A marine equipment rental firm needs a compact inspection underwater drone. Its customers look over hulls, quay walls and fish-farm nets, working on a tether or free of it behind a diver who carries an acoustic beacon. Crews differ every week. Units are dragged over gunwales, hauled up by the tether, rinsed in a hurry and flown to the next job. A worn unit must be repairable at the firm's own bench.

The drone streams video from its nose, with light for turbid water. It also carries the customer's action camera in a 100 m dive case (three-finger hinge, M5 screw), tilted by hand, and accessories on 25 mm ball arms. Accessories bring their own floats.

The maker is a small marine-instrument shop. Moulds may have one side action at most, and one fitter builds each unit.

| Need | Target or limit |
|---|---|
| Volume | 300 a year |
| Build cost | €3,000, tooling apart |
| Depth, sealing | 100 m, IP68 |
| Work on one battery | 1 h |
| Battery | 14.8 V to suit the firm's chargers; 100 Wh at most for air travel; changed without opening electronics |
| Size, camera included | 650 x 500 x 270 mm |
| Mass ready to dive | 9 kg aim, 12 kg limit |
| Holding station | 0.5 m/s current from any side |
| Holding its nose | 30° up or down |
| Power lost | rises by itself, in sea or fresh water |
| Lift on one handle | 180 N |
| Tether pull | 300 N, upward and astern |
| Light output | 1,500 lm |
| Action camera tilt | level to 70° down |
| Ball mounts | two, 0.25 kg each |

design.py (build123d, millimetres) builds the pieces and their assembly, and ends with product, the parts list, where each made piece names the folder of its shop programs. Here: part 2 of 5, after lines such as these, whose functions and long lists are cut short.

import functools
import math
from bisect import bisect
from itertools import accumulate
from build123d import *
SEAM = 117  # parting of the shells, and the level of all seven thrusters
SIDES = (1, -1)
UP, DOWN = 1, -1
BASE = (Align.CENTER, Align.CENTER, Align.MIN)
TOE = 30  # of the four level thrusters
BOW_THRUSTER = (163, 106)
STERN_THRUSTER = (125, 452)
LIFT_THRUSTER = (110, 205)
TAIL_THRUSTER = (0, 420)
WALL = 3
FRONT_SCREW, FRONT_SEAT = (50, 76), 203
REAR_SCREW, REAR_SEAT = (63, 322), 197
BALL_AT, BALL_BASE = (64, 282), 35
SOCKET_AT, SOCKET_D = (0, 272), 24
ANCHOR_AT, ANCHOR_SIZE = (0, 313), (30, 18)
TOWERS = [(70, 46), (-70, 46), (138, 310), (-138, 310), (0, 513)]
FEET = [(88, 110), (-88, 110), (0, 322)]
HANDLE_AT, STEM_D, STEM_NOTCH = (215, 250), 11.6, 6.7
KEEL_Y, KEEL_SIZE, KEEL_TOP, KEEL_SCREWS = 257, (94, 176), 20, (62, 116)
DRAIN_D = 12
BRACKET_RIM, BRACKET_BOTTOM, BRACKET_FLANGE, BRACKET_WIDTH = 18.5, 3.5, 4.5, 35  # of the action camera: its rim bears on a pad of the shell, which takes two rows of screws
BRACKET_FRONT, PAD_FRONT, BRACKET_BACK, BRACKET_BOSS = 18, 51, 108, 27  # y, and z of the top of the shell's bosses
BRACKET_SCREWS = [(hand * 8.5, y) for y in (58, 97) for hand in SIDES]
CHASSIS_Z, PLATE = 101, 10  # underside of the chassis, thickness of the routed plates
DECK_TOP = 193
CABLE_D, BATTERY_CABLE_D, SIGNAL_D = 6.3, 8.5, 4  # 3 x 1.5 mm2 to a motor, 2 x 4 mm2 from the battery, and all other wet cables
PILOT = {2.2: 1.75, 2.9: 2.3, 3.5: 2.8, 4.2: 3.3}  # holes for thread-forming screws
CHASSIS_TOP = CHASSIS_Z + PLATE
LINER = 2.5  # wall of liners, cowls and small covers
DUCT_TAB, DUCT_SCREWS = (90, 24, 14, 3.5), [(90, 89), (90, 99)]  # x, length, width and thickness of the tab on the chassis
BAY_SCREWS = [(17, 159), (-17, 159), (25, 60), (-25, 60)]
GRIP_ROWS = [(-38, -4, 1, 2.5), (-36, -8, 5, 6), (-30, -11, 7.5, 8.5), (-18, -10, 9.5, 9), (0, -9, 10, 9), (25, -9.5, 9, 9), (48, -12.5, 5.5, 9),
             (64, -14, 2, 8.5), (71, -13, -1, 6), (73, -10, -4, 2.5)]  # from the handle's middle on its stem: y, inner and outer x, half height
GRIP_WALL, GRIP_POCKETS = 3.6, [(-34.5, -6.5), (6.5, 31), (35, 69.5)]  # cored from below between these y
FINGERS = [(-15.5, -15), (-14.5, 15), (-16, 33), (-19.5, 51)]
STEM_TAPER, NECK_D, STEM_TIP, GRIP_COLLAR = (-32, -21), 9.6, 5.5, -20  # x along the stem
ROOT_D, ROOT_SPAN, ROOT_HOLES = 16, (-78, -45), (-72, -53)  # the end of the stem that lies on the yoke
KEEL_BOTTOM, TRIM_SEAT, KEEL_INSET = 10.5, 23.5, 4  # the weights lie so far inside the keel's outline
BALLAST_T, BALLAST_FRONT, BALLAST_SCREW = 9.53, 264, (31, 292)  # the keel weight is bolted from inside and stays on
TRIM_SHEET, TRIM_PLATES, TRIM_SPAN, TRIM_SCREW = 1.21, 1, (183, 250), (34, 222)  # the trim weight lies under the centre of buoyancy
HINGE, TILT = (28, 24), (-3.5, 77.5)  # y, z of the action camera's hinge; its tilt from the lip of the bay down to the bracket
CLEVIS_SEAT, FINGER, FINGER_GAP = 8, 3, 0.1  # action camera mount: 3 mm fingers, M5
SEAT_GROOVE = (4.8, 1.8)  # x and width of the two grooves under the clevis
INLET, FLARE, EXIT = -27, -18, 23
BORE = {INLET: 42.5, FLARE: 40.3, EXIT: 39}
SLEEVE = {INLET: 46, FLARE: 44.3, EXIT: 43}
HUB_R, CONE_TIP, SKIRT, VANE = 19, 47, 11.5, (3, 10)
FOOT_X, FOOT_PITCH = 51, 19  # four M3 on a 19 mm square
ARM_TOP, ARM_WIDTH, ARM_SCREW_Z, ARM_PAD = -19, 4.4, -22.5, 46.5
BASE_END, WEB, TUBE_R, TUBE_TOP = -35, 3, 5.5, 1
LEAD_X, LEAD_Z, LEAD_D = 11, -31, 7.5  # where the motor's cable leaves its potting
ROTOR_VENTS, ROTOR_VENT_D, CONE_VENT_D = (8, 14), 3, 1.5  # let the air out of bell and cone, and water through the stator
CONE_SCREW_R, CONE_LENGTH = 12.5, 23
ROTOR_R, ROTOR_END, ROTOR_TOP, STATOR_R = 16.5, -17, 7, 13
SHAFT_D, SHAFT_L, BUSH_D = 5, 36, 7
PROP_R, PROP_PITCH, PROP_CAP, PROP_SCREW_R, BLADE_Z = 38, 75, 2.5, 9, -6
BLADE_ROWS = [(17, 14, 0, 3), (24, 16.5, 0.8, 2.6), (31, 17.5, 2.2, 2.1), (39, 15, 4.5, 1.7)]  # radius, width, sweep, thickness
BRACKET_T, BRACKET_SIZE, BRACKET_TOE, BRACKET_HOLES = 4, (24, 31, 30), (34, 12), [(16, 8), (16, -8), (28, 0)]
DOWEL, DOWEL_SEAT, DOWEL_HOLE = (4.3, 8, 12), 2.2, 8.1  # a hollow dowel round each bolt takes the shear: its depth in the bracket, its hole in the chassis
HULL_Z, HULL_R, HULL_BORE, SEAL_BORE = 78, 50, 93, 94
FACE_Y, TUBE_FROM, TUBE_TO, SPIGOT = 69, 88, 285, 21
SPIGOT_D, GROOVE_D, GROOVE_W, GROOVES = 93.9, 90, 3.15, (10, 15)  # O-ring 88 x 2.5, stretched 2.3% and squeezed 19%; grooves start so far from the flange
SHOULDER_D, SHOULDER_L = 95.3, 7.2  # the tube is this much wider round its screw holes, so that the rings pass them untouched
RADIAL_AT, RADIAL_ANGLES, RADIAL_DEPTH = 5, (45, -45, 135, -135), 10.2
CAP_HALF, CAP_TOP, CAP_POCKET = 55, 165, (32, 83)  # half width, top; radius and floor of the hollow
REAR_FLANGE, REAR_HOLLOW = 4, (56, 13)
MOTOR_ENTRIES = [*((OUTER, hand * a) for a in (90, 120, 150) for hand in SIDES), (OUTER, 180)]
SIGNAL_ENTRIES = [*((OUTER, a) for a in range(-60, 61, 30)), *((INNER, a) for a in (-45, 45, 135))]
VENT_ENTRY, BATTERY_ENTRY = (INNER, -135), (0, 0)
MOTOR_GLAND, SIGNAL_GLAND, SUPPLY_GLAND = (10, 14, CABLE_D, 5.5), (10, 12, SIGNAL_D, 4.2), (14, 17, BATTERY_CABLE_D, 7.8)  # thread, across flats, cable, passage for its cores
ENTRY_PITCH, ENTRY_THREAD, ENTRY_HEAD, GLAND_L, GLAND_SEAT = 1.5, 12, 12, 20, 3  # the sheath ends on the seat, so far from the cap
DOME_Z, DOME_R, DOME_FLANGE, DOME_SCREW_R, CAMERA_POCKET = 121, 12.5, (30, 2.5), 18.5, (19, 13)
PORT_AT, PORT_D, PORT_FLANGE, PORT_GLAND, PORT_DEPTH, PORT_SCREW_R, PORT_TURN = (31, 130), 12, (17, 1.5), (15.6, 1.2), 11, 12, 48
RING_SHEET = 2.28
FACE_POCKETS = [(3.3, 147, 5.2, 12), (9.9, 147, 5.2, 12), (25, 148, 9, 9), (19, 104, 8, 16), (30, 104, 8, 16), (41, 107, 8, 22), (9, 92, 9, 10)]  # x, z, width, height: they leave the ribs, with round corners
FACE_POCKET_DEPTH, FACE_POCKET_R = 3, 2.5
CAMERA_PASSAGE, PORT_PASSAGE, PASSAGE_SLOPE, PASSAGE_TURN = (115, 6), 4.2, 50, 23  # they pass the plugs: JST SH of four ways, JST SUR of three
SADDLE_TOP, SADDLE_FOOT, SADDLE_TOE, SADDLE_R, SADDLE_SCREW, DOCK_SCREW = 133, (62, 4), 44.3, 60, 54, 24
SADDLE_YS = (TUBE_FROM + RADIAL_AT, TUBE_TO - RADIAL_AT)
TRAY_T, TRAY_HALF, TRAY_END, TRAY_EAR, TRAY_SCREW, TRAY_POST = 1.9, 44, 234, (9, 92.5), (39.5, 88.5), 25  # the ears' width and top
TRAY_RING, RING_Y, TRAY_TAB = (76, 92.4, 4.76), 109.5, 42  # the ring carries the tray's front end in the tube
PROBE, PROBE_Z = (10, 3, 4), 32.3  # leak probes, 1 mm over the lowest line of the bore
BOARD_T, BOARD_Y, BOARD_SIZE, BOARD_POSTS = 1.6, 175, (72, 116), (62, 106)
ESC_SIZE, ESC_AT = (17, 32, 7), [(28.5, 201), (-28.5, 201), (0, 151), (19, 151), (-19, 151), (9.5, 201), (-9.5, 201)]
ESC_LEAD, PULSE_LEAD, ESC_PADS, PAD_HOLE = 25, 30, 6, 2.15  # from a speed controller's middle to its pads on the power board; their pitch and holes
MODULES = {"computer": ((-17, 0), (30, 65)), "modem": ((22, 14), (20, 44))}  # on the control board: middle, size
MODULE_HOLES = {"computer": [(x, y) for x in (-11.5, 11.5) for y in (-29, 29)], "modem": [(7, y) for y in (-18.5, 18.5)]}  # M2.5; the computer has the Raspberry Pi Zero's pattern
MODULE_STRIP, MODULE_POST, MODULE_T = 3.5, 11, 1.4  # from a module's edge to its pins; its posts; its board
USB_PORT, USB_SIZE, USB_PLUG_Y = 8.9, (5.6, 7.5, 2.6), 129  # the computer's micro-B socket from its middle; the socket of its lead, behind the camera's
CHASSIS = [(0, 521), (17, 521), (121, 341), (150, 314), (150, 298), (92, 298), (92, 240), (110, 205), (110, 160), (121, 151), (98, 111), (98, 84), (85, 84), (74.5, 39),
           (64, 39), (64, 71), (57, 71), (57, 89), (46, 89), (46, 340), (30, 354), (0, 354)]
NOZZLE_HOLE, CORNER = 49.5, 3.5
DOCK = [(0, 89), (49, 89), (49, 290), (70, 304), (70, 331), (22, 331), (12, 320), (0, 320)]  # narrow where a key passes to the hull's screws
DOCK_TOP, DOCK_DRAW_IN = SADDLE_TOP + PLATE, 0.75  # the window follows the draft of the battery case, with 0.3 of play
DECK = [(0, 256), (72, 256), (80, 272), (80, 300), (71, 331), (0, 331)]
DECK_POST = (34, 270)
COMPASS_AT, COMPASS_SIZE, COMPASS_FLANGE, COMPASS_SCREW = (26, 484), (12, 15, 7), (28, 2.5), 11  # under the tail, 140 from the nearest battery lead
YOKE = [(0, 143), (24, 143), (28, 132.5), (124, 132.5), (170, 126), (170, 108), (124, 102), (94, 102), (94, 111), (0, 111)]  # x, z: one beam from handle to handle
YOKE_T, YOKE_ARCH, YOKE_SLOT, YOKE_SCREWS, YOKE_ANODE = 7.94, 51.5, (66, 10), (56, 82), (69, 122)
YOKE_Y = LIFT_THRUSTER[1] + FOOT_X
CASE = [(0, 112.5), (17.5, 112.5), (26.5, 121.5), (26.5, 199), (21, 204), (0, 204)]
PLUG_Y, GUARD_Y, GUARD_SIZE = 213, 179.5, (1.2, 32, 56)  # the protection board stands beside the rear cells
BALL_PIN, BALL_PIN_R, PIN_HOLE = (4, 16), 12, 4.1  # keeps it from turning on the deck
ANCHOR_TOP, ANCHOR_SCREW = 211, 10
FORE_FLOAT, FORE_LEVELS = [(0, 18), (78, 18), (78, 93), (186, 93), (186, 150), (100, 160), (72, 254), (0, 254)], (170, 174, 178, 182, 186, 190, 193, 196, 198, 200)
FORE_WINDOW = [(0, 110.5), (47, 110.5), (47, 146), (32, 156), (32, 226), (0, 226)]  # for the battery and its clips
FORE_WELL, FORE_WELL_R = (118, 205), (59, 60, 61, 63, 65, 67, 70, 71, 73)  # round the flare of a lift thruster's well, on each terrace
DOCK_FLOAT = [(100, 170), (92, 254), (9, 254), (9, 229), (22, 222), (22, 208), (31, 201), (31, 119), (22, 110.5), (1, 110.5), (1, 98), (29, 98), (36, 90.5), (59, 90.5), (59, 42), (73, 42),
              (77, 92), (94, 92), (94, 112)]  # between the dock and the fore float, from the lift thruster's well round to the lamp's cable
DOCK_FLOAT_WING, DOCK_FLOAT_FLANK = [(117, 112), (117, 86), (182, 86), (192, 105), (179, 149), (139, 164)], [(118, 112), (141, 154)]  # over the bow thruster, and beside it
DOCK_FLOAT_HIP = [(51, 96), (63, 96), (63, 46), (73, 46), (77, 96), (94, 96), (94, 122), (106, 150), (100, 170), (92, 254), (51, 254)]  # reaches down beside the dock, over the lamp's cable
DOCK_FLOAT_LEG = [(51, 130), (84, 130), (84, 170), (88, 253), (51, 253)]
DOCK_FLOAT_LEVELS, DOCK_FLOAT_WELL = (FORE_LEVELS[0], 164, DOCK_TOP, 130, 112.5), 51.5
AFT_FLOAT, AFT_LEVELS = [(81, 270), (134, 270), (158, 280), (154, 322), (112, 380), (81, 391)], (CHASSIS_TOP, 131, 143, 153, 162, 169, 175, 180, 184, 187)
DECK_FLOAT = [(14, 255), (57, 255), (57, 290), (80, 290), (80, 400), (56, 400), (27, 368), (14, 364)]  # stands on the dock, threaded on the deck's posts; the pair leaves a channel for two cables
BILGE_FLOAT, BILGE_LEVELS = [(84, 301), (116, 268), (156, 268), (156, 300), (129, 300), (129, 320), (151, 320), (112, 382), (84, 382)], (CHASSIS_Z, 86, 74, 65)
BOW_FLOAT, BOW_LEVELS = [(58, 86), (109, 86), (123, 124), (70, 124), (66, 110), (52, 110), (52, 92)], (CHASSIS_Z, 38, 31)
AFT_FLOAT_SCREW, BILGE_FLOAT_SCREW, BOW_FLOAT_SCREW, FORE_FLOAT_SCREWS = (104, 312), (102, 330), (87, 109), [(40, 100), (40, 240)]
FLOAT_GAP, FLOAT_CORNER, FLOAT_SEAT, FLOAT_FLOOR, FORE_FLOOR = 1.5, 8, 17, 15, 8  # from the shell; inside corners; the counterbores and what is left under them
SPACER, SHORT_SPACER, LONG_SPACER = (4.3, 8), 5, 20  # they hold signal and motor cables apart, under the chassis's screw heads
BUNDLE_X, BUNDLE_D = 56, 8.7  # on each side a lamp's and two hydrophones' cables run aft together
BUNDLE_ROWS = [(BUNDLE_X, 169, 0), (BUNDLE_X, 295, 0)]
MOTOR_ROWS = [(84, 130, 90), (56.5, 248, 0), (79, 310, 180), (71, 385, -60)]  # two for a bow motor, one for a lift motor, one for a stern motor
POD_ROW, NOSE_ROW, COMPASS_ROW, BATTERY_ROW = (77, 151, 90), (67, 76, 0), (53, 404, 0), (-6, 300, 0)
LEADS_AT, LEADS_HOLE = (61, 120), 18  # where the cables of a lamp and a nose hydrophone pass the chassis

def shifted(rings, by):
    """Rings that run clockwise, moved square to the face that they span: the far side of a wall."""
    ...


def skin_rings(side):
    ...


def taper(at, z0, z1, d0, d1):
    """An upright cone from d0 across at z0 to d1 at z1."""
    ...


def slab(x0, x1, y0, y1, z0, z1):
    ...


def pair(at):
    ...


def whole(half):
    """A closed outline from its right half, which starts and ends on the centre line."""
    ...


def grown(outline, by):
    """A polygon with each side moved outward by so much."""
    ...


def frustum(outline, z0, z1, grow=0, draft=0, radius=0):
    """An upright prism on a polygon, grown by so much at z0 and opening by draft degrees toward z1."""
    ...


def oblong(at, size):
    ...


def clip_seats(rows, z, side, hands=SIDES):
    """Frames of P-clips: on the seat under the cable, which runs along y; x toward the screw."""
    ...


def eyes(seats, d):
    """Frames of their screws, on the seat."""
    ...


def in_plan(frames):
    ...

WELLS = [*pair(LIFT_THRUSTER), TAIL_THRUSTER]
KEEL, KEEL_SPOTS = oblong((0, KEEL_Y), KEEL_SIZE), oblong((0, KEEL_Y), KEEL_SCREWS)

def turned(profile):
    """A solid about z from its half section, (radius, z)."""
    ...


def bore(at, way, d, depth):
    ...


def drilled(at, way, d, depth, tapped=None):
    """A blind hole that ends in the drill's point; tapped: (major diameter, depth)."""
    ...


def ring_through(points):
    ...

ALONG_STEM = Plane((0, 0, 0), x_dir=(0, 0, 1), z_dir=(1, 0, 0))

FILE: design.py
STEM_FLAT = HANDLE_AT[1] - YOKE_Y
STEM_TURNS = {hand: Rot(0, 0, 90 - 90 * hand) * Rot(90 * hand, 0, 0) for hand in SIDES}  # its flat looks aft


def stem_profile():
    """Radius and x, from the tip in the grip to the root."""
    (end, start), (thick, thin) = ROOT_SPAN, STEM_TAPER
    return [(NECK_D / 2 - 0.5, STEM_TIP), (NECK_D / 2, STEM_TIP - 0.5), (NECK_D / 2, thin), (STEM_D / 2, thick), (STEM_D / 2, start + 2), (ROOT_D / 2, start), (ROOT_D / 2, end)]


def make_handle_stem():
    """Knurled where the grip is moulded over it."""
    with BuildPart() as stem:
        add(ALONG_STEM * turned([(0, STEM_TIP), *stem_profile(), (0, ROOT_SPAN[0])]))
        add([slab(ROOT_SPAN[0] - 1, ROOT_SPAN[1] + 3, -9, 9, -9, STEM_FLAT), *(taper((x, 0), -9, 9, 6, 6) for x in ROOT_HOLES)], mode=Mode.SUBTRACT)  # M6
    return stem.part


def handle_pockets():
    """Coring of the grip from below, between cross ribs."""
    sections = []
    for y, a, b, h in GRIP_ROWS[1:-1]:
        half, top = (b - a) / 2 - GRIP_WALL, h - GRIP_WALL
        arch = [((a + b) / 2 + u, y, v) for u, v in ((-half - 0.5, -12), (-half - 0.2, -5), (-half, 0), (-0.7 * half, 0.7 * top), (0, top), (0.7 * half, 0.7 * top), (half, 0), (half + 0.2, -5), (half + 0.5, -12))]
        sections.append(Wire([Edge.make_spline(arch), Edge.make_line(arch[-1], arch[0])]))
    with BuildPart() as cores:
        add(Solid.make_loft(sections, ruled=True))
        add(Compound([frustum(oblong((-3, (y0 + y1) / 2), (40, y1 - y0)), 9, -11, draft=1.5) for y0, y1 in GRIP_POCKETS]), mode=Mode.INTERSECT)
        add([taper(at, 9, -13, 24.2, 23.2) for at in FINGERS], mode=Mode.SUBTRACT)
    return list(cores.solids())


def make_handle(hand):
    turns = [math.radians(a) for a in range(0, 360, 45)]
    with BuildPart() as handle:
        add(Solid.make_loft([ring_through([((a + b) / 2 + (b - a) / 2 * math.sin(t), y, h * math.cos(t)) for t in turns]) for y, a, b, h in GRIP_ROWS]))
        add([Pos(*at) * Rot(0, 0, 180) * turned([(0, -12), (10.5, -12), (8.5, 0), (10.5, 12), (0, 12)]) for at in FINGERS], mode=Mode.SUBTRACT)
        add(ALONG_STEM * turned([(0, GRIP_COLLAR), (5.9, GRIP_COLLAR), (6.3, GRIP_COLLAR + 3), (6.8, -3), (0, -3)]))
        add([*handle_pockets(), make_handle_stem()], mode=Mode.SUBTRACT)
        if hand < 0:
            mirror(about=Plane.YZ, mode=Mode.REPLACE)
    return handle.part


def make_right_handle():
    return make_handle(1)


def make_left_handle():
    return make_handle(-1)


def keel_forms():
    floor = KEEL_BOTTOM + LINER
    with BuildPart() as outside:
        add(frustum(KEEL, KEEL_TOP, KEEL_BOTTOM, draft=-6, radius=10))
        fillet(outside.edges().group_by(Axis.Z)[0], 4)
        add([*(taper(at, KEEL_TOP - 3.5, KEEL_BOTTOM - 1, 6.6, 7.2) for at in KEEL_SPOTS),
             *(taper(at, KEEL_TOP, KEEL_BOTTOM - 1, d, d + 0.4) for at, d in (((0, KEEL_Y), DRAIN_D), (FEET[2], 17.2)))], mode=Mode.SUBTRACT)
        add([taper(at, KEEL_BOTTOM, KEEL_TOP + 1, 3.4, 3.4) for at in KEEL_SPOTS], mode=Mode.SUBTRACT)
    with BuildPart() as room:
        add(frustum(KEEL, KEEL_TOP + 1, floor, -LINER, -6, 7.5))
        add([taper(at, floor - 1, KEEL_TOP + 2, 11.6, 11) for at in KEEL_SPOTS], mode=Mode.SUBTRACT)
    return outside.part, room.part


def make_keel_cover():
    outside, room = keel_forms()
    with BuildPart() as cover:
        add(outside)
        add(room, mode=Mode.SUBTRACT)
    return cover.part


def weight_outline(front, back, holes):
    """A plate in the keel, with holes as place and diameter."""
    with BuildSketch() as plate:
        with Locations((0, (front + back) / 2)):
            RectangleRounded(KEEL_SIZE[0] - 2 * KEEL_INSET, back - front, 8)
        for at, d in holes:
            with Locations(at):
                Circle(d / 2, mode=Mode.SUBTRACT)
    return plate.sketch


def keel_weight_outline():
    return weight_outline(BALLAST_FRONT, KEEL_Y + KEEL_SIZE[1] / 2 - KEEL_INSET, [*((at, 12.4) for at in KEEL_SPOTS[2:]), (FEET[2], 21.6)])


def keel_weight_holes():
    return [(Vector(*at, BALLAST_T), Vector(0, 0, -1), 3.3, BALLAST_T + 2, (4, BALLAST_T + 1.5)) for at in pair(BALLAST_SCREW)]


def make_keel_weight():
    with BuildPart() as weight:
        extrude(keel_weight_outline(), amount=BALLAST_T, dir=(0, 0, 1))
        add([drilled(*hole) for hole in keel_weight_holes()], mode=Mode.SUBTRACT)
    return weight.part


def trim_weight_outline():
    return weight_outline(*TRIM_SPAN, [*((at, 12.4) for at in KEEL_SPOTS[:2]), *((at, 4.5) for at in pair(TRIM_SCREW))])


def make_trim_weight():
    """Two screws clamp it to the shell."""
    with BuildPart() as weight:
        extrude(trim_weight_outline(), amount=TRIM_SHEET, dir=(0, 0, 1))
    return weight.part


def camera_bracket_forms():
    rim, bottom, outline = BRACKET_RIM, BRACKET_BOTTOM, oblong((0, (BRACKET_FRONT + BRACKET_BACK) / 2), (BRACKET_WIDTH, BRACKET_BACK - BRACKET_FRONT))
    with BuildPart() as outside:
        add(frustum(outline, rim, bottom, draft=-14, radius=6))
        fillet(outside.edges().group_by(Axis.Z)[0], 2)
        add([taper(at, rim - BRACKET_FLANGE, 0, 7, 7.6) for at in BRACKET_SCREWS], mode=Mode.SUBTRACT)
        add([*(taper(at, rim - BRACKET_FLANGE - 1, rim + 1, 4.1, 3.9) for at in BRACKET_SCREWS), taper((0, HINGE[0]), 0, CLEVIS_SEAT + 1, 6.9, 6.7)], mode=Mode.SUBTRACT)
    with BuildPart() as room:
        add(frustum(outline, rim + 0.1, bottom + 3, -LINER, -14, 3))
        add(frustum(oblong((0, 22), (15.8, 16)), CLEVIS_SEAT, rim + 1, draft=1))
        add([frustum(oblong(at, (SEAT_GROOVE[1], 8)), bottom + 2.5, CLEVIS_SEAT + 1, draft=1) for at in pair((SEAT_GROOVE[0], 19))])
        add([*(taper(at, 0, rim + 1, 12, 11.4) for at in BRACKET_SCREWS), taper((0, HINGE[0]), 0, CLEVIS_SEAT, 14, 13)], mode=Mode.SUBTRACT)
    return outside.part, room.part


def make_camera_bracket():
    outside, room = camera_bracket_forms()
    with BuildPart() as bracket:
        add(outside)
        add(room, mode=Mode.SUBTRACT)
    return bracket.part


def under_skin(z):
    """The plan of what keeps clear of the shell at a level."""
    side, h, points = UP if z > SEAM else DOWN, abs(z - SEAM), []
    for column in zip(*shifted(skin_rings(side), WALL + FLOAT_GAP)):
        a, b = next((a, b) for a, b in zip(column, column[1:]) if b.Z > h)
        points.append(tuple(a + (b - a) * ((h - a.Z) / (b.Z - a.Z)))[:2])
    return points[::-1]


def float_plan(outline):
    """A polygon that runs anticlockwise, with its inside corners rounded for the cutter."""
    inside = [b for a, b, c in zip([outline[-1], *outline], outline, [*outline[1:], outline[0]]) if (Vector(b) - Vector(a)).cross(Vector(c) - Vector(b)).Z < 0]
    with BuildSketch() as plan:
        Polygon(*outline, align=None)
        if inside:
            fillet([plan.vertices().sort_by_distance(at)[0] for at in inside], FLOAT_CORNER)
    return plan.sketch


def terrace(outline, z=None, wells=(), r=0, window=None):
    with BuildSketch() as plan:
        add(float_plan(outline))
        if z:
            Polygon(*under_skin(z), align=None, mode=Mode.INTERSECT)
        if wells:
            with Locations(*wells):
                Circle(r, mode=Mode.SUBTRACT)
        if window:
            add(window, mode=Mode.SUBTRACT)
    return plan.sketch


def fore_float_form():
    """A float's form: its levels, the plan of each terrace, and its holes as place, diameter and the level that they go down to."""
    with BuildSketch() as window:
        Polygon(*whole(FORE_WINDOW), align=None)
        fillet(window.vertices(), FLOAT_CORNER)
    back, plans = FORE_LEVELS[0], [terrace(whole(FORE_FLOAT), z, pair(FORE_WELL), r, window.sketch) for z, r in zip(FORE_LEVELS[1:], FORE_WELL_R)]
    return FORE_LEVELS, plans, [*(hole for at in spots(*FORE_FLOAT_SCREWS) for hole in ((at, FLOAT_SEAT, back + FORE_FLOOR), (at, 4.5, back))), *((at, FLOAT_SEAT, back) for at in pair(FRONT_SCREW))]


def dock_float_form():
    outlines = (DOCK_FLOAT + DOCK_FLOAT_WING, DOCK_FLOAT + DOCK_FLOAT_FLANK, DOCK_FLOAT_HIP, DOCK_FLOAT_LEG)
    return DOCK_FLOAT_LEVELS, [terrace(outline, wells=[LIFT_THRUSTER], r=DOCK_FLOAT_WELL) for outline in outlines], [(at, 4.5, DOCK_FLOAT_LEVELS[0]) for at in FORE_FLOAT_SCREWS]


def chassis_float_form(outline, levels, screw):
    back = levels[0]
    return levels, [terrace(outline, z) for z in levels[1:]], [(screw, FLOAT_SEAT, back + math.copysign(FLOAT_FLOOR, levels[1] - back)), (screw, 4.5, back)]


def aft_float_form():
    return chassis_float_form(AFT_FLOAT, AFT_LEVELS, AFT_FLOAT_SCREW)


def bilge_float_form():
    return chassis_float_form(BILGE_FLOAT, BILGE_LEVELS, BILGE_FLOAT_SCREW)


def bow_float_form():
    return chassis_float_form(BOW_FLOAT, BOW_LEVELS, BOW_FLOAT_SCREW)


def deck_float_form():
    """Turned over, the same piece serves the other side."""
    return (DOCK_TOP, DECK_TOP - PLATE), [terrace(DECK_FLOAT)], [(at, 8.3, DOCK_TOP) for at in (DECK_POST, REAR_SCREW, (DOCK_SCREW, SADDLE_YS[1]))]


def float_block(levels, plans, holes, hand=1):
    with BuildPart() as block:
        for plan, z0, z1 in zip(plans, levels, levels[1:]):
            extrude(Pos(0, 0, z0) * plan, amount=abs(z1 - z0), dir=(0, 0, z1 - z0))
        add([taper(at, z, levels[-1], d, d) for at, d, z in holes], mode=Mode.SUBTRACT)
        if hand < 0:
            mirror(about=Plane.YZ, mode=Mode.REPLACE)
    return block.part


def make_fore_float():
    return float_block(*fore_float_form())


def make_right_dock_float():
    return float_block(*dock_float_form())


def make_left_dock_float():
    return float_block(*dock_float_form(), -1)


def make_right_bow_float():
    return float_block(*bow_float_form())


def make_left_bow_float():
    return float_block(*bow_float_form(), -1)


def make_right_aft_float():
    return float_block(*aft_float_form())


def make_left_aft_float():
    return float_block(*aft_float_form(), -1)


def make_right_bilge_float():
    return float_block(*bilge_float_form())


def make_left_bilge_float():
    return float_block(*bilge_float_form(), -1)


def make_deck_float():
    return float_block(*deck_float_form())


# ======== Thruster
ARMS = (45, 135, 225, 315)
FOOT_HOLES = oblong((0, 0), (FOOT_PITCH, FOOT_PITCH))
FOOT = Plane.YZ.offset(FOOT_X)
CONE_SCREWS, VENT_SPOTS = [(0, way * CONE_SCREW_R) for way in SIDES], oblong((0, 0), ROTOR_VENTS)


def ogive(r, z0, z1, tip, fullness):
    """A cone with a curved flank about z, from radius r at z0 to a small flat at z1."""
    with BuildPart() as cone:
        with BuildSketch(Plane.XZ):
            with BuildLine():
                Bezier((r, z0), (r - 0.4, z0 + (z1 - z0) * fullness[0]), (r * fullness[1], z1 - (z1 - z0) * fullness[2]), (tip, z1))
                Polyline((tip, z1), (0, z1), (0, z0), (r, z0))
            make_face()
        revolve(axis=Axis.Z)
    return cone.part


def nozzle_forms():
    """The duct with its foot, four vanes and the pointed cone."""
    pointed = (0.4, 0.55, 0.28)
    with BuildPart() as outside:
        add(turned([(0, INLET), *((r, z) for z, r in SLEEVE.items()), (0, EXIT)]))
        fillet(outside.edges().filter_by(GeomType.CIRCLE).sort_by(Axis.Z)[-1], 1.5)
        add(ogive(HUB_R, EXIT, CONE_TIP, 1.3, pointed))
        add([Rot(0, 0, a) * frustum(oblong((ARM_PAD - 3, 0), (6, 8)), INLET, FLARE, draft=-0.5) for a in ARMS])
        add([FOOT * taper(at, 0, -11, 6.4, 7) for at in FOOT_HOLES])
        add([FOOT * frustum(oblong((y, 0), (2, FOOT_PITCH)), -0.5, -11, draft=1) for y, _ in pair((FOOT_PITCH / 2, 0))])
        add([FOOT * taper(at, 1, -8.5, 2.3, 2.1) for at in FOOT_HOLES], mode=Mode.SUBTRACT)
    with BuildPart() as room:
        add(turned([(0, INLET - 1), (BORE[INLET], INLET - 1), *((r, z) for z, r in BORE.items()), (BORE[EXIT], EXIT + 1), (HUB_R + 2, EXIT + 1), (HUB_R + 2, EXIT), (HUB_R, EXIT), (HUB_R - 0.25, SKIRT), (0, SKIRT)]))
        add([Rot(0, 0, a) * frustum(oblong((BORE[INLET] - 3, 0), (6, ARM_WIDTH + 0.3)), ARM_TOP, INLET - 1, draft=0.5) for a in ARMS])
        add([Rot(0, 0, a) * frustum(oblong((29, 0), (23, VANE[0])), EXIT, EXIT - VANE[1], draft=-2) for a in range(0, 360, 90)], mode=Mode.SUBTRACT)
        add([taper((0, 0), SKIRT - 1, EXIT, 2 * HUB_R - 4.6, 2 * HUB_R - 5.2), ogive(HUB_R - 2.6, EXIT, CONE_TIP - 4.5, 1, pointed)])
    return outside.part, room.part


def nozzle_holes():
    """Mouth, way in, diameter, depth and thread of the holes that are drilled in a jig."""
    ways = [Vector(1, 0, 0).rotate(Axis.Z, a) for a in ARMS]
    return [*((way * ARM_PAD + Vector(0, 0, ARM_SCREW_Z), -way, 2.4, 5, None) for way in ways), *((Vector(FOOT_X, y, z), Vector(-1, 0, 0), 2.5, 9, (3, 7.5)) for y, z in FOOT_HOLES),
            (Vector(0, 0, CONE_TIP), Vector(0, 0, -1), CONE_VENT_D, 6, None)]


def make_nozzle():
    outside, room = nozzle_forms()
    with BuildPart() as nozzle:
        add(outside)
        add(room, mode=Mode.SUBTRACT)
        add([drilled(*hole) for hole in nozzle_holes()], mode=Mode.SUBTRACT)
    return nozzle.part


def base_holes():
    ways = [Vector(1, 0, 0).rotate(Axis.Z, a) for a in ARMS]
    return [(way * BORE[INLET] + Vector(0, 0, ARM_SCREW_Z), -way, PILOT[2.2], 7) for way in ways]


def motor_base_moulding(bore_d):
    """Hub, bearing tube and four tapered arms."""
    with BuildPart() as base:
        for a in ARMS:
            with BuildSketch(Plane.YZ.rotated((0, 0, a)).offset(HUB_R - 2)):
                Polygon((-ARM_WIDTH / 2, ARM_TOP), (-1.2, BASE_END + 1), (1.2, BASE_END + 1), (ARM_WIDTH / 2, ARM_TOP), align=None)
            with BuildSketch(Plane.YZ.rotated((0, 0, a)).offset(BORE[INLET] + 0.5)):
                Polygon((-ARM_WIDTH / 2, ARM_TOP), (-2, INLET), (2, INLET), (ARM_WIDTH / 2, ARM_TOP), align=None)
            loft(ruled=True)
        add(taper((0, 0), ARM_TOP, BASE_END, 2 * HUB_R, 2 * HUB_R - 0.5))
        add(taper((0, 0), ARM_TOP, BASE_END, 2 * BORE[INLET], 2 * BORE[INLET] - 0.4), mode=Mode.INTERSECT)
        add(taper((0, 0), ARM_TOP - WEB, BASE_END - 1, 2 * HUB_R - 5.6, 2 * HUB_R - 5), mode=Mode.SUBTRACT)
        add([*(taper(at, ARM_TOP - 1, BASE_END, 5.4, 4.8) for at in CONE_SCREWS), taper((0, 0), ARM_TOP, TUBE_TOP, 2 * TUBE_R, 2 * TUBE_R - 0.4)])
        add(frustum(oblong((1 - HUB_R, 0), (8, 5.6)), ARM_TOP - WEB - 1.5, BASE_END - 1, draft=1), mode=Mode.SUBTRACT)  # way for the key to the collar
        add(frustum(oblong((LEAD_X + 8, 0), (LEAD_D + 16.2, LEAD_D + 0.2)), ARM_TOP, BASE_END - 1, draft=0.6, radius=LEAD_D / 2), mode=Mode.SUBTRACT)  # open to the rim: the stator drops in with its cable
        add([*(taper(at, BASE_END + 8, BASE_END - 1, PILOT[2.2] - 0.1, PILOT[2.2] + 0.15) for at in CONE_SCREWS), taper((0, 0), TUBE_TOP + 1, ARM_TOP - WEB - 1, *bore_d)], mode=Mode.SUBTRACT)
    return base.part


def make_motor_base():
    with BuildPart() as base:
        add(motor_base_moulding((BUSH_D, BUSH_D)))  # reamed 7 H7 for the two bushes
        add([drilled(*hole) for hole in base_holes()], mode=Mode.SUBTRACT)
    return base.part


def round_cone_forms():
    """Drawn with its rim on z = 0."""
    blunt = (0.55, 0.55, 0.04)
    with BuildPart() as outside:
        add(ogive(HUB_R - 0.25, 0, CONE_LENGTH, 1.5, blunt))
        add([taper(at, LINER, CONE_LENGTH, 4.6, 5.2) for at in CONE_SCREWS], mode=Mode.SUBTRACT)
        add([taper(at, -1, 3, 2.4, 2.4) for at in CONE_SCREWS], mode=Mode.SUBTRACT)
    with BuildPart() as room:
        add(ogive(HUB_R - 2.7, -1, CONE_LENGTH - LINER, 1.5, blunt))
        add([taper(at, -2, CONE_LENGTH, 8, 8.8) for at in CONE_SCREWS], mode=Mode.SUBTRACT)
    return outside.part, room.part


def make_round_cone():
    outside, room = round_cone_forms()
    with BuildPart() as cone:
        add(outside)
        add(room, mode=Mode.SUBTRACT)
    return cone.part


def blade_point(row, hand, along, lift=0):
    """A point of a blade's section: along from -1 to 1 over its width, lift from -1 to 1 over its thickness."""
    r, width, sweep, thick = row
    return Vector(r, hand * (sweep + along * width / 2), BLADE_Z + along * width / 2 * PROP_PITCH / (2 * math.pi * r) + lift * thick / 2)


def propeller_bell():
    """The room for the rotor."""
    return Rot(0, 0, 60) * taper((0, 0), ROTOR_TOP, ROTOR_END - 1, 2 * ROTOR_R + 0.2, 2 * ROTOR_R + 1.1)


def make_propeller(hand):
    turns = [math.radians(a) for a in range(0, 360, 30)]
    blade = Solid.make_loft([ring_through([blade_point(row, hand, math.sin(t), math.cos(t)) for t in turns]) for row in BLADE_ROWS])
    with BuildPart() as propeller:
        with PolarLocations(0, 3):
            add(blade)
        Cylinder(PROP_R, 60, rotation=(0, 0, 60), mode=Mode.INTERSECT)
        add(Rot(0, 0, 60) * turned([(0, ROTOR_END), (HUB_R - 0.1, ROTOR_END), (HUB_R + 0.1, BLADE_Z), (HUB_R - 0.2, ROTOR_TOP + PROP_CAP), (0, ROTOR_TOP + PROP_CAP)]))
        add(propeller_bell(), mode=Mode.SUBTRACT)
        add([taper(at, 0, 12, 3.4, 3.4) for at in pair((PROP_SCREW_R, 0)) + VENT_SPOTS], mode=Mode.SUBTRACT)
    return propeller.part


def make_right_propeller():
    return make_propeller(1)


def make_left_propeller():
    return make_propeller(-1)


def make_stator():
    """Nine wound teeth potted in epoxy; the post carries the cable and keys it to the base."""
    with BuildPart() as stator:
        with BuildSketch(Plane.XY.offset(ARM_TOP)):
            Circle(STATOR_R)
            with PolarLocations(STATOR_R, 9, 20):
                Rectangle(3, 2, mode=Mode.SUBTRACT)
        extrude(amount=TUBE_TOP - 0.5 - ARM_TOP)
        add([taper((0, 0), ARM_TOP, ARM_TOP + 1.2, 29, 29), taper((LEAD_X, 0), ARM_TOP, BASE_END + 0.3, LEAD_D, LEAD_D), bore((LEAD_X, 0, LEAD_Z), (1, 0, 0), CABLE_D, HUB_R - LEAD_X)])
        add(taper((0, 0), ARM_TOP - 1, 5, 2 * TUBE_R + 0.15, 2 * TUBE_R + 0.15), mode=Mode.SUBTRACT)
    return stator.part


def make_rotor():
    """Steel bell with twelve magnets, on its ground shaft."""
    r, tip = SHAFT_D / 2, ROTOR_TOP - SHAFT_L
    with BuildPart() as rotor:
        add(turned([(0, tip), (r - 0.5, tip), (r, tip + 0.5), (r, TUBE_TOP + 1.1), (5, TUBE_TOP + 1.1), (5, 2.5), (ROTOR_R - 1.2, 2.5), (ROTOR_R - 1.2, ROTOR_END), (ROTOR_R, ROTOR_END),
                    (ROTOR_R, ROTOR_TOP - 0.5), (ROTOR_R - 0.5, ROTOR_TOP), (0, ROTOR_TOP)]))
        with BuildSketch(Plane.XY.offset(ROTOR_END + 0.5)):
            with PolarLocations(STATOR_R + 1.6, 12):
                Rectangle(2.2, 5.5)
        extrude(amount=17)
        add([taper(at, 0, ROTOR_TOP + 1, 3, 3) for at in pair((PROP_SCREW_R, 0))], mode=Mode.SUBTRACT)
        add([taper(at, 2.5, ROTOR_TOP + 1, ROTOR_VENT_D, ROTOR_VENT_D) for at in VENT_SPOTS], mode=Mode.SUBTRACT)
    return rotor.part


def make_bush():
    with BuildPart() as bush:  # 5 x 7 x 5, flange 11 x 1; 0.04 tight in its seat, the bore as it runs. Rotor and collar keep it in
        add(turned([(2.53, -4), (3.2, -4), (3.52, -3.5), (3.52, 0), (5.5, 0), (5.5, 1), (2.8, 1), (2.53, 0.7)]))
    return bush.part


def make_collar():
    with BuildPart() as collar:  # DIN 705 A 5
        add(turned([(2.51, 0.3), (2.8, 0), (5, 0), (5, 6), (2.8, 6), (2.51, 5.7)]))
        add(bore((0, 0, 3), (1, 0, 0), 3, 6), mode=Mode.SUBTRACT)
    return collar.part


def sole_thickness(x):
    return BRACKET_T + (BRACKET_TOE[0] - x) * math.tan(math.radians(0.6))


def bracket_bolt_holes():
    sole, r = CHASSIS_TOP - SEAM, DOWEL[1] / 2
    return [Pos(*at, sole) * turned([(0, -1), (r + 0.3, -1), (r + 0.3, 0), (r - 0.02, 0.4), (r - 0.04, DOWEL_SEAT), (2.2, DOWEL_SEAT), (2.1, 6), (0, 6)]) for at in BRACKET_HOLES]


def make_thruster_bracket():
    """x away from the thruster's foot, z up from its axis."""
    length, width, tall = BRACKET_SIZE
    sole = CHASSIS_TOP - SEAM
    with BuildPart() as bracket:
        with BuildSketch(Plane.YZ):
            RectangleRounded(width, tall, 2)
        extrude(amount=BRACKET_T, taper=1)
        for x, w in ((1, width - 0.4), (length, width - 1.2), BRACKET_TOE):
            with BuildSketch(Plane.YZ.offset(x)):
                with Locations((0, sole)):
                    Rectangle(w, sole_thickness(x), align=BASE[1:])
        loft(ruled=True)
        for way in SIDES:
            for x, y, t, top in ((1, width / 2 - 1.6, 2.4, 12), (length - 1, width / 2 - 1.6, 1.8, -1)):
                with BuildSketch(Plane.YZ.offset(x)):
                    with Locations((way * y, (top + sole + 1) / 2)):
                        Rectangle(t, top - sole - 1)
            loft(ruled=True)
        add([*(bore((-1, y, z), (1, 0, 0), 3.4, BRACKET_T + 1.5) for y, z in FOOT_HOLES), *bracket_bolt_holes()], mode=Mode.SUBTRACT)
    return bracket.part


def thruster_frames():
    """For each thruster: its name, its frame, the way its cable leaves, the hand of its propeller and the angle at which that stands."""
    c, s = math.cos(math.radians(TOE)), math.sin(math.radians(TOE))
    aft, up, rows = Vector(0, 1, 0), Vector(0, 0, 1), []
    for word, hand, angle in (("right", 1, 160), ("left", -1, 10)):
        rows.append((f"{word} lift", Plane((hand * LIFT_THRUSTER[0], LIFT_THRUSTER[1], SEAM), aft, up), aft, hand, angle))
    rows.append(("tail lift", Plane((*TAIL_THRUSTER, SEAM), aft, up), -aft, 1, 160))
    for end, (x, y), way in (("bow", BOW_THRUSTER, -1), ("stern", STERN_THRUSTER, 1)):
        for word, hand, angle in (("right", 1, 115), ("left", -1, 70)):
            rows.append((f"{word} {end}", Plane((hand * x, y, SEAM), (-hand * c, -way * s, 0), (-hand * s, way * c, 0)), -up, hand * way, angle))
    return rows


THRUSTERS = thruster_frames()

BRACKET_FRAMES = [Plane(frame.origin + frame.x_dir * FOOT_X, frame.x_dir, (0, 0, 1)) for _, frame, *_ in THRUSTERS[2:]]  # the front lift pair is screwed to the yoke


# ======== Dry hull
FACE = Plane.XZ.offset(-FACE_Y)  # x across, y up, z out toward the nose
SPIGOT_END = TUBE_FROM + SPIGOT
DOME_SCREWS = [(DOME_SCREW_R * math.cos(math.radians(a)), DOME_Z + DOME_SCREW_R * math.sin(math.radians(a))) for a in (30, 150, 270)]
PORT_SCREWS = [(hand * (PORT_AT[0] + way * PORT_SCREW_R * math.cos(math.radians(PORT_TURN))), PORT_AT[1] + way * PORT_SCREW_R * math.sin(math.radians(PORT_TURN))) for hand in SIDES for way in SIDES]
DOME_GROOVE = (22, 26, 1.2)  # O-ring 22 x 1.5


def around(r, angle):
    """x and z at a radius from the hull's axis and an angle from the top."""
    return r * math.sin(math.radians(angle)), HULL_Z + r * math.cos(math.radians(angle))


def radial(y, r, angle):
    """A place on the hull and the way out from its axis there."""
    x, z = around(r, angle)
    return Vector(x, y, z), Vector(x, 0, z - HULL_Z).normalized()


def spigot_profile():
    """Radius and distance from the flange, over the shoulder and the O-ring grooves to the lead-in."""
    r, g = SPIGOT_D / 2, GROOVE_D / 2
    return [(SHOULDER_D / 2, 0), (SHOULDER_D / 2, SHOULDER_L), (r, SHOULDER_L), *(p for at in GROOVES for p in ((r, at), (g, at), (g, at + GROOVE_W), (r, at + GROOVE_W))), (r, SPIGOT - 1), (r - 1, SPIGOT)]


def radial_holes(y):
    return [(at, -out, 3.3, RADIAL_DEPTH, (4, RADIAL_DEPTH - 1.2)) for at, out in (radial(y, SHOULDER_D / 2, a) for a in RADIAL_ANGLES)]


def front_cap_outline():
    with BuildSketch() as outline:
        with BuildLine():
            Polyline((HULL_R, HULL_Z), (CAP_HALF, 100), (CAP_HALF, CAP_TOP), (-CAP_HALF, CAP_TOP), (-CAP_HALF, 100), (-HULL_R, HULL_Z))
            ThreePointArc((-HULL_R, HULL_Z), (0, HULL_Z - HULL_R), (HULL_R, HULL_Z))
        make_face()
        fillet(outline.vertices().group_by(Axis.Y)[-1], 1.5)
    return outline.sketch


def port_passages():
    """Slanted holes that lead each port's wires into the hull."""
    slope, rows = math.radians(PASSAGE_SLOPE), []
    for hand in SIDES:
        toward = Vector(-hand * math.sin(math.radians(PASSAGE_TURN)), 0, -math.cos(math.radians(PASSAGE_TURN)))
        way = toward * math.sin(slope) + Vector(0, math.cos(slope), 0)
        rows.append((Vector(hand * PORT_AT[0], FACE_Y, PORT_AT[1]) - toward * 3 + way * 9, way, PORT_PASSAGE, 38, None))
    return rows


def front_cap_jig_holes():
    return [*radial_holes(SADDLE_YS[0]), *((Vector(*at, CAP_TOP), Vector(0, 0, -1), 3.3, 12, (4, 10)) for at in pair(FRONT_SCREW)), *port_passages()]


def port_seat(depth):
    """Seat of a port cartridge, from z = 0 down: its flange, the gland of an O-ring 12 x 1.5, and its body."""
    (flange, deep), (gland, more), r = PORT_FLANGE, PORT_GLAND, PORT_D / 2 + 0.05
    return turned([(0, 1), (flange / 2 + 0.1, 1), (flange / 2 + 0.1, -deep), (gland / 2, -deep), (gland / 2, -deep - more), (r, -deep - more), (r, -depth), (0, -depth)])


def make_front_cap():
    aft, (flange, deep), (inner, outer, groove), (pocket, depth) = (0, 1, 0), DOME_FLANGE, DOME_GROOVE, CAMERA_POCKET
    with BuildPart() as cap:
        extrude(FACE * front_cap_outline(), amount=TUBE_FROM - FACE_Y, dir=aft)
        add(Plane((0, TUBE_FROM, HULL_Z), z_dir=aft) * turned([(0, 0), *spigot_profile(), (0, SPIGOT)]))
        add(bore((0, CAP_POCKET[1], HULL_Z), aft, 2 * CAP_POCKET[0], 40), mode=Mode.SUBTRACT)
        with BuildSketch(FACE):
            for x, z, width, tall in FACE_POCKETS:
                with Locations(*pair((x, z))):
                    RectangleRounded(width, tall, FACE_POCKET_R)
        extrude(amount=-FACE_POCKET_DEPTH, mode=Mode.SUBTRACT)
        add(FACE * Pos(0, DOME_Z) * turned([(0, 1), (flange / 2 + 0.1, 1), (flange / 2 + 0.1, -deep), (outer / 2, -deep), (outer / 2, -deep - groove), (inner / 2, -deep - groove),
                                            (inner / 2, -deep), (pocket / 2, -deep), (pocket / 2, -depth), (0, -depth)]), mode=Mode.SUBTRACT)
        add([FACE * Pos(*at) * port_seat(PORT_DEPTH) for at in pair(PORT_AT)], mode=Mode.SUBTRACT)
        add(bore((0, FACE_Y + depth - 1, CAMERA_PASSAGE[0]), aft, CAMERA_PASSAGE[1], 40), mode=Mode.SUBTRACT)
        add([drilled((x, FACE_Y, z), aft, 2.5, 8, (3, 7)) for x, z in DOME_SCREWS + PORT_SCREWS + BAY_SCREWS], mode=Mode.SUBTRACT)
        add([drilled(*hole) for hole in front_cap_jig_holes()], mode=Mode.SUBTRACT)
    return cap.part


def rear_cap_profile():
    """z forward from the face that the tube ends on."""
    return [(HULL_R - 0.5, -REAR_FLANGE), (HULL_R, -REAR_FLANGE + 0.5), (HULL_R, 0), *spigot_profile()]


REAR_CAP_FRAME = Plane((0, TUBE_TO, HULL_Z), x_dir=(1, 0, 0), z_dir=(0, -1, 0))
ENTRY_SPOTS = [around(*place) for place in (*MOTOR_ENTRIES, *SIGNAL_ENTRIES, VENT_ENTRY, BATTERY_ENTRY)]
ENTRY_HOLES = {MOTOR_GLAND[0]: ENTRY_SPOTS[:-1], SUPPLY_GLAND[0]: ENTRY_SPOTS[-1:]}  # by their thread


def rear_cap_jig_holes():
    return [*((REAR_CAP_FRAME.to_local_coords(at), Vector(way.X, way.Z, 0), *rest) for at, way, *rest in radial_holes(SADDLE_YS[1])),
            *((Vector(x, z - HULL_Z, SPIGOT), Vector(0, 0, -1), 2.5, 8, (3, 7)) for x, z in pair(TRAY_SCREW))]


def make_rear_cap():
    d, depth = REAR_HOLLOW
    with BuildPart() as cap:
        add(turned([(0, -REAR_FLANGE), *rear_cap_profile(), (d / 2, SPIGOT), (d / 2, SPIGOT - depth), (0, SPIGOT - depth)]))
        add([drilled((x, z - HULL_Z, -REAR_FLANGE), (0, 0, 1), thread - ENTRY_PITCH, REAR_FLANGE + SPIGOT + 1, (thread, ENTRY_THREAD + 3))
             for thread, places in ENTRY_HOLES.items() for x, z in places], mode=Mode.SUBTRACT)
        add([drilled(*hole) for hole in rear_cap_jig_holes()], mode=Mode.SUBTRACT)
    return cap.part


def seal_land():
    """Radius and depth of the bore at each end of the tube: the wide part with the screw holes, a 20 degree lead-in for the rings, their land."""
    wide, deep = SHOULDER_D / 2 + 0.05, SHOULDER_L + 0.3
    return [(wide + 0.3, 0), (wide, 0.8), (wide, deep), (SEAL_BORE / 2, deep + 2), (SEAL_BORE / 2, SPIGOT + 2), (HULL_BORE / 2, SPIGOT + 3.4)]


TUBE_L = TUBE_TO - TUBE_FROM
TUBE_HOLES = [(Vector(HULL_R, 0, z).rotate(Axis.Z, a), Vector(-1, 0, 0).rotate(Axis.Z, a), 4.5, 5) for z in (RADIAL_AT, TUBE_L - RADIAL_AT) for a in RADIAL_ANGLES]


def make_hull_tube():
    with BuildPart() as tube:
        add(turned([(HULL_R, 0), (HULL_R, TUBE_L), *((r, TUBE_L - z) for r, z in seal_land()), *seal_land()[::-1]]))
        add([drilled(*hole) for hole in TUBE_HOLES], mode=Mode.SUBTRACT)
    return tube.part


def eared_ring(bore_d, outer_d, screw_r, ears):
    with BuildSketch() as ring:
        Circle(outer_d / 2)
        with PolarLocations(screw_r, ears):
            Circle(3.8)
        fillet(ring.vertices(), 1.5)
        with PolarLocations(screw_r, ears):
            Circle(1.7, mode=Mode.SUBTRACT)
        Circle(bore_d / 2, mode=Mode.SUBTRACT)
    return ring.sketch


def dome_ring_outline():
    return eared_ring(2 * DOME_R + 0.6, 35, DOME_SCREW_R, 3)


def port_ring_outline():
    return eared_ring(13, 21, PORT_SCREW_R, 2)


def make_dome_ring():
    with BuildPart() as ring:
        extrude(dome_ring_outline(), amount=RING_SHEET)
    return ring.part


def make_port_ring():
    with BuildPart() as ring:
        extrude(port_ring_outline(), amount=RING_SHEET)
    return ring.part


def make_dome():
    with BuildPart() as dome:
        Sphere(DOME_R, arc_size1=0, align=BASE)
        add(taper((0, 0), -DOME_FLANGE[1], 0, DOME_FLANGE[0], DOME_FLANGE[0]))
        Sphere(DOME_R - 2.5, mode=Mode.SUBTRACT)
    return dome.part


def make_camera():
    with BuildPart() as camera:  # z = 0 on the floor of its pocket
        add(turned([(0, 0), (9.4, 0), (9.4, 8), (7, 8), (7, 12), (6, 12), (6, 18), (4, 18), (3.5, 17.3), (0, 18)]))
    return camera.part


def make_port():
    """A cartridge that a port ring holds: sensor, sonar, button or valve."""
    with BuildPart() as port:
        add(turned([(0, -6.5), (PORT_D / 2 - 0.5, -6.5), (PORT_D / 2, -6), (PORT_D / 2, -PORT_FLANGE[1]), (PORT_FLANGE[0] / 2, -PORT_FLANGE[1]), (PORT_FLANGE[0] / 2, 0), (6, 0), (6, 1.6), (5.4, 2.2),
                    (4.6, 2.2), (4.2, 1.4), (3.4, 1.4), (3, 2), (0, 2.3)]))
    return port.part


def bulkhead(d, flats, thread, head):
    """A threaded body: z = 0 on the wall, with the groove of an O-ring d x 1.5 under its hexagon."""
    r = d / 2
    with BuildPart() as body:
        add(turned([(0, -thread), (r - 0.7, -thread), (r, 0.7 - thread), (r, 1.2), (r + 1.8, 1.2), (r + 1.8, 0), (r + 2.6, 0), (r + 2.6, 2.5), (0, 2.5)]))
        with BuildSketch(Plane.XY.offset(2.5)):
            RegularPolygon(flats / 2, 6, major_radius=False)
        extrude(amount=head - 2.5)
    return body.part


def make_gland(d, flats, cable_d, passage):
    """Its pressure screw squeezes a rubber sleeve onto the sheath; only the cores go on through the thread. Drawn closed, as one piece"""
    with BuildPart() as gland:
        add([bulkhead(d, flats, ENTRY_THREAD, ENTRY_HEAD), taper((0, 0), ENTRY_HEAD, GLAND_L, flats - 3, flats - 3)])
        with BuildSketch(Plane.XY.offset(GLAND_L)):
            RegularPolygon(flats / 2 - 1, 6, major_radius=False)
        extrude(amount=ENTRY_HEAD + 2 - GLAND_L)
        add(turned([(0, -ENTRY_THREAD), (passage / 2, -ENTRY_THREAD), (passage / 2, GLAND_SEAT), (cable_d / 2, GLAND_SEAT), (cable_d / 2, GLAND_L - 1), (cable_d / 2 + 0.6, GLAND_L), (0, GLAND_L)]),
            mode=Mode.SUBTRACT)
    return gland.part


def make_vent_plug():
    with BuildPart() as plug:
        add([bulkhead(*SIGNAL_GLAND[:2], ENTRY_THREAD, ENTRY_HEAD), turned([(0, ENTRY_HEAD), (5.5, ENTRY_HEAD), (5.5, ENTRY_HEAD + 3), (4.5, ENTRY_HEAD + 4), (0, ENTRY_HEAD + 4)])])
    return plug.part


BOARD_SPOTS = oblong((0, BOARD_Y), BOARD_POSTS)
MODULE_SPOTS = [(x + u, BOARD_Y + y + v) for name, ((x, y), _) in MODULES.items() for u, v in MODULE_HOLES[name]]
TRAY_FRONT, EAR_Y = RING_Y + TRAY_RING[2], TUBE_TO - SPIGOT - TRAY_POST
EAR_BEND = EAR_Y - 2 * TRAY_T  # where the floor ends


def tray_outline(end):
    """The floor, with two tabs for the ring and two strips that reach aft to end."""
    tab, ear, front = TRAY_RING[0] / 2 - 2, TRAY_HALF - TRAY_EAR[0], BOARD_Y - BOARD_SIZE[1] / 2
    with BuildSketch() as floor:
        Polygon(*whole([(0, front), (tab, front), (tab, RING_Y), (TRAY_TAB, RING_Y), (TRAY_TAB, TRAY_FRONT), (TRAY_HALF, TRAY_FRONT), (TRAY_HALF, end), (ear, end), (ear, TRAY_END), (0, TRAY_END)]), align=None)
        with Locations(*BOARD_SPOTS):
            Circle(1.7, mode=Mode.SUBTRACT)
    return floor.sketch


def make_tray():
    """Drawn in place, with its ears on the posts of the rear cap."""
    (wide, tall), top = TRAY_EAR, HULL_Z + TRAY_T
    with BuildPart() as ear:
        with BuildSketch(Plane.YZ) as section:
            Polygon((EAR_BEND - 1, HULL_Z), (EAR_Y, HULL_Z), (EAR_Y, tall), (EAR_Y - TRAY_T, tall), (EAR_Y - TRAY_T, top), (EAR_BEND - 1, top), align=None)
            fillet(section.vertices().sort_by_distance((EAR_Y - TRAY_T, top))[0], TRAY_T)
            fillet(section.vertices().sort_by_distance((EAR_Y, HULL_Z))[0], 2 * TRAY_T)
        extrude(amount=wide / 2, both=True)
        fillet(ear.edges().filter_by(Axis.Y).group_by(Axis.Z)[-1], 3)
        add(bore((0, EAR_Y + 1, TRAY_SCREW[1]), (0, -1, 0), 3.4, 4), mode=Mode.SUBTRACT)
    with BuildPart() as tray:
        extrude(Pos(0, 0, HULL_Z) * tray_outline(EAR_BEND), amount=TRAY_T, dir=(0, 0, 1))
        add([Pos(hand * TRAY_SCREW[0], 0) * ear.part for hand in SIDES])
    return tray.part


def tray_ring_outline():
    with BuildSketch() as ring:
        Circle(TRAY_RING[1] / 2)
        Circle(TRAY_RING[0] / 2, mode=Mode.SUBTRACT)
        with Locations((0, TRAY_T / 2)):
            Rectangle(2 * TRAY_TAB + 0.4, TRAY_T + 0.2, mode=Mode.SUBTRACT)
    return ring.sketch


def make_tray_ring():
    with BuildPart() as ring:
        extrude(tray_ring_outline(), amount=TRAY_RING[2])
    return ring.part


def make_leak_probe():
    with BuildPart() as probe:  # two electrodes in a sponge tip, on adhesive tape
        Box(*PROBE, align=BASE)
    return probe.part


def make_board():
    with BuildPart() as board:
        with BuildSketch():
            RectangleRounded(*BOARD_SIZE, 3)
            with Locations(*oblong((0, 0), BOARD_POSTS)):
                Circle(1.6, mode=Mode.SUBTRACT)
        extrude(amount=BOARD_T)
    return board.part


def make_power_board():
    with BuildPart() as board:
        add(make_board())
        with Locations(*((x + way * ESC_PADS / 2, y - ESC_LEAD - BOARD_Y, BOARD_T) for x, y in ESC_AT for way in SIDES)):
            Hole(PAD_HOLE / 2)
    return board.part


def make_control_board():
    with BuildPart() as board:
        add(make_board())
        with Locations(*((x, y - BOARD_Y, BOARD_T) for x, y in MODULE_SPOTS)):
            Hole(1.35)
    return board.part


def make_speed_controller():
    with BuildPart() as esc:
        Box(*ESC_SIZE, align=BASE)
        fillet(esc.edges().filter_by(Axis.Y), 1.5)
    return esc.part


def make_module(name):
    """A small board on a socket strip, with its shielded chips."""
    (width, length), top = MODULES[name][1], MODULE_POST + MODULE_T
    with BuildPart() as module:
        with BuildSketch(Plane.XY.offset(MODULE_POST)):
            RectangleRounded(width, length, 3)
            with Locations(*MODULE_HOLES[name]):
                Circle(1.35, mode=Mode.SUBTRACT)
        extrude(amount=MODULE_T)
        with Locations((MODULE_STRIP - width / 2, 0, 0)):
            Box(5, length - 14, MODULE_POST, align=BASE)
        with Locations((0, -length / 5, top), (0, length / 5, top)):
            Box(width - 12, length / 4, 2, align=BASE)
    return module.part


USB_MOUTH = (MODULES["computer"][1][0] / 2 + 1, USB_PORT, MODULE_POST + MODULE_T + USB_SIZE[2] / 2)


def make_computer():
    with BuildPart() as computer:
        add(make_module("computer"))
        with Locations(USB_MOUTH):
            Box(*USB_SIZE, align=(Align.MAX, Align.CENTER, Align.CENTER))
    return computer.part


def make_modem():
    return make_module("modem")


def saddle_outline():
    """x across, y up."""
    flank = SADDLE_R * math.sqrt(2) + HULL_Z  # x + z along the face that the hull screw bears on
    foot, toe = CHASSIS_TOP + SADDLE_FOOT[1], CHASSIS_Z + 4
    half = [(0, SADDLE_TOP), (flank - SADDLE_TOP, SADDLE_TOP), (flank - foot, foot), (SADDLE_FOOT[0], foot), (SADDLE_FOOT[0], CHASSIS_TOP), (SADDLE_TOE, CHASSIS_TOP), (SADDLE_TOE, toe), (0, toe)]
    with BuildSketch() as outline:
        Polygon(*whole(half), align=None)
        with Locations((0, HULL_Z)):
            Circle(HULL_R, mode=Mode.SUBTRACT)
        fillet([v for v in outline.vertices() if toe + 1 < v.Y < foot + 1 and abs(v.X) < HULL_R], 1.7)
    return outline.sketch


def saddle_holes():
    """In the piece's frame: x across, y up, z through the plate."""
    down = Vector(0, -1, 0)
    slanted = [(Vector(at.X, at.Z, PLATE / 2), -Vector(out.X, out.Z, 0), 4.5, 12) for at, out in (radial(0, SADDLE_R, a) for a in RADIAL_ANGLES[:2])]
    return [*slanted, *((Vector(x, z, PLATE / 2), down, 4.5, 8) for x, z in pair((SADDLE_SCREW, CHASSIS_TOP + SADDLE_FOOT[1]))),
            *((Vector(x, z, PLATE / 2), down, PILOT[3.5], 13) for x, z in pair((DOCK_SCREW, SADDLE_TOP)))]


def make_saddle():
    with BuildPart() as saddle:
        extrude(saddle_outline(), amount=PLATE)
        add([drilled(*hole) for hole in saddle_holes()], mode=Mode.SUBTRACT)
    return saddle.part


def yoke_outline():
    """x across, y up."""
    with BuildSketch() as outline:
        Polygon(*whole(YOKE), align=None)
        with Locations((0, HULL_Z)):
            Circle(YOKE_ARCH, mode=Mode.SUBTRACT)
        fillet(outline.vertices(), 2)
    return outline.sketch


LIFT_SPOTS = [(x + u, SEAM + v) for x, _ in pair(LIFT_THRUSTER) for u, v in FOOT_HOLES]
STEM_SPOTS = [(hand * (HANDLE_AT[0] + x), SEAM) for hand in SIDES for x in ROOT_HOLES]


def yoke_holes():
    """In the piece's frame: x across, y up, z forward through the plate."""
    through = [(LIFT_SPOTS, 3.4, None), (STEM_SPOTS, 6.4, None), (pair(YOKE_ANODE), 3.3, (4, YOKE_T + 1.5))]
    return [*((Vector(x, z, 0), Vector(0, 0, 1), d, YOKE_T + 2, thread) for places, d, thread in through for x, z in places),
            *((Vector(hand * x, CHASSIS_TOP, YOKE_T / 2), Vector(0, 1, 0), 3.3, 12, (4, 10.5)) for x in YOKE_SCREWS for hand in SIDES)]


def make_yoke():
    with BuildPart() as yoke:
        extrude(yoke_outline(), amount=YOKE_T, dir=(0, 0, 1))
        add([drilled(*hole) for hole in yoke_holes()], mode=Mode.SUBTRACT)
    return yoke.part


# ======== Routed plates. Holes: diameter and places
def spots(*rows):
    return [at for row in rows for at in pair(row)]


BRACKET_SPOTS = [tuple(frame.from_local_coords((*at, 0)))[:2] for frame in BRACKET_FRAMES for at in BRACKET_HOLES]
SADDLE_SPOTS = spots(*((SADDLE_SCREW, y) for y in SADDLE_YS))
DOCK_SPOTS = spots(*((DOCK_SCREW, y) for y in SADDLE_YS))
POST_SPOTS = spots(DECK_POST, REAR_SCREW)
YOKE_SPOTS = spots(*((x, YOKE_Y + YOKE_T / 2) for x in YOKE_SCREWS))
COMPASS_SPOTS = [(COMPASS_AT[0], COMPASS_AT[1] + way * COMPASS_SCREW) for way in SIDES]
PIN_SPOTS = pair((BALL_AT[0], BALL_AT[1] + BALL_PIN_R))
PLUG_SPOTS, ANCHOR_SPOTS = pair((15, PLUG_Y)), pair((ANCHOR_SCREW, ANCHOR_AT[1]))
BUNDLE_CLIPS, POD_CLIPS = (clip_seats(rows, CHASSIS_Z - SHORT_SPACER, DOWN) for rows in (BUNDLE_ROWS, [POD_ROW]))
MOTOR_CLIPS, COMPASS_CLIPS = clip_seats(MOTOR_ROWS, CHASSIS_Z - LONG_SPACER, DOWN), clip_seats([COMPASS_ROW], CHASSIS_Z - LONG_SPACER, DOWN, [1])
NOSE_CLIPS, BATTERY_CLIPS = clip_seats([NOSE_ROW], CHASSIS_TOP, UP), clip_seats([BATTERY_ROW], DOCK_TOP, UP, [1])
HIGH_EYES, LOW_EYES = eyes(BUNDLE_CLIPS, BUNDLE_D) + eyes(POD_CLIPS, SIGNAL_D), eyes(MOTOR_CLIPS, CABLE_D) + eyes(COMPASS_CLIPS, SIGNAL_D)
NOSE_EYES, BATTERY_EYES = eyes(NOSE_CLIPS, SIGNAL_D), eyes(BATTERY_CLIPS, BUNDLE_D)
CHASSIS_HOLES = {PILOT[2.9]: COMPASS_SPOTS, 4.5: YOKE_SPOTS, DOWEL_HOLE: BRACKET_SPOTS, LEADS_HOLE: pair(LEADS_AT),
                 PILOT[4.2]: [*SADDLE_SPOTS, *TOWERS, *spots(*DUCT_SCREWS, AFT_FLOAT_SCREW, BILGE_FLOAT_SCREW, BOW_FLOAT_SCREW), *in_plan(HIGH_EYES + LOW_EYES + NOSE_EYES)]}
DOCK_HOLES = {PILOT[3.5]: PLUG_SPOTS, PILOT[4.2]: spots(*FORE_FLOAT_SCREWS) + in_plan(BATTERY_EYES), 4: DOCK_SPOTS, 4.5: POST_SPOTS}
DECK_HOLES = {PIN_HOLE: ANCHOR_SPOTS + PIN_SPOTS, 4.5: POST_SPOTS, 5.5: pair(BALL_AT), 12.2: [SOCKET_AT]}


def chassis_outline():
    with BuildSketch() as outline:
        Polygon(*whole(CHASSIS), align=None)
        with Locations(*WELLS):
            Circle(NOZZLE_HOLE, mode=Mode.SUBTRACT)
        with Locations((0, TAIL_THRUSTER[1] + FOOT_X - 2)):
            Rectangle(BRACKET_SIZE[1] + 5, 20, mode=Mode.SUBTRACT)
        fillet(outline.vertices(), CORNER)
    return outline.sketch


def dock_outline():
    with BuildSketch() as outline:
        Polygon(*whole(DOCK), align=None)
        Polygon(*grown(whole(CASE), -DOCK_DRAW_IN), align=None, mode=Mode.SUBTRACT)
        with Locations((0, YOKE_Y + YOKE_T / 2)):
            Rectangle(*YOKE_SLOT, mode=Mode.SUBTRACT)
        fillet(outline.vertices(), CORNER)
    return outline.sketch


def deck_outline():
    with BuildSketch() as outline:
        Polygon(*whole(DECK), align=None)
        fillet(outline.vertices(), 2 * CORNER)
    return outline.sketch
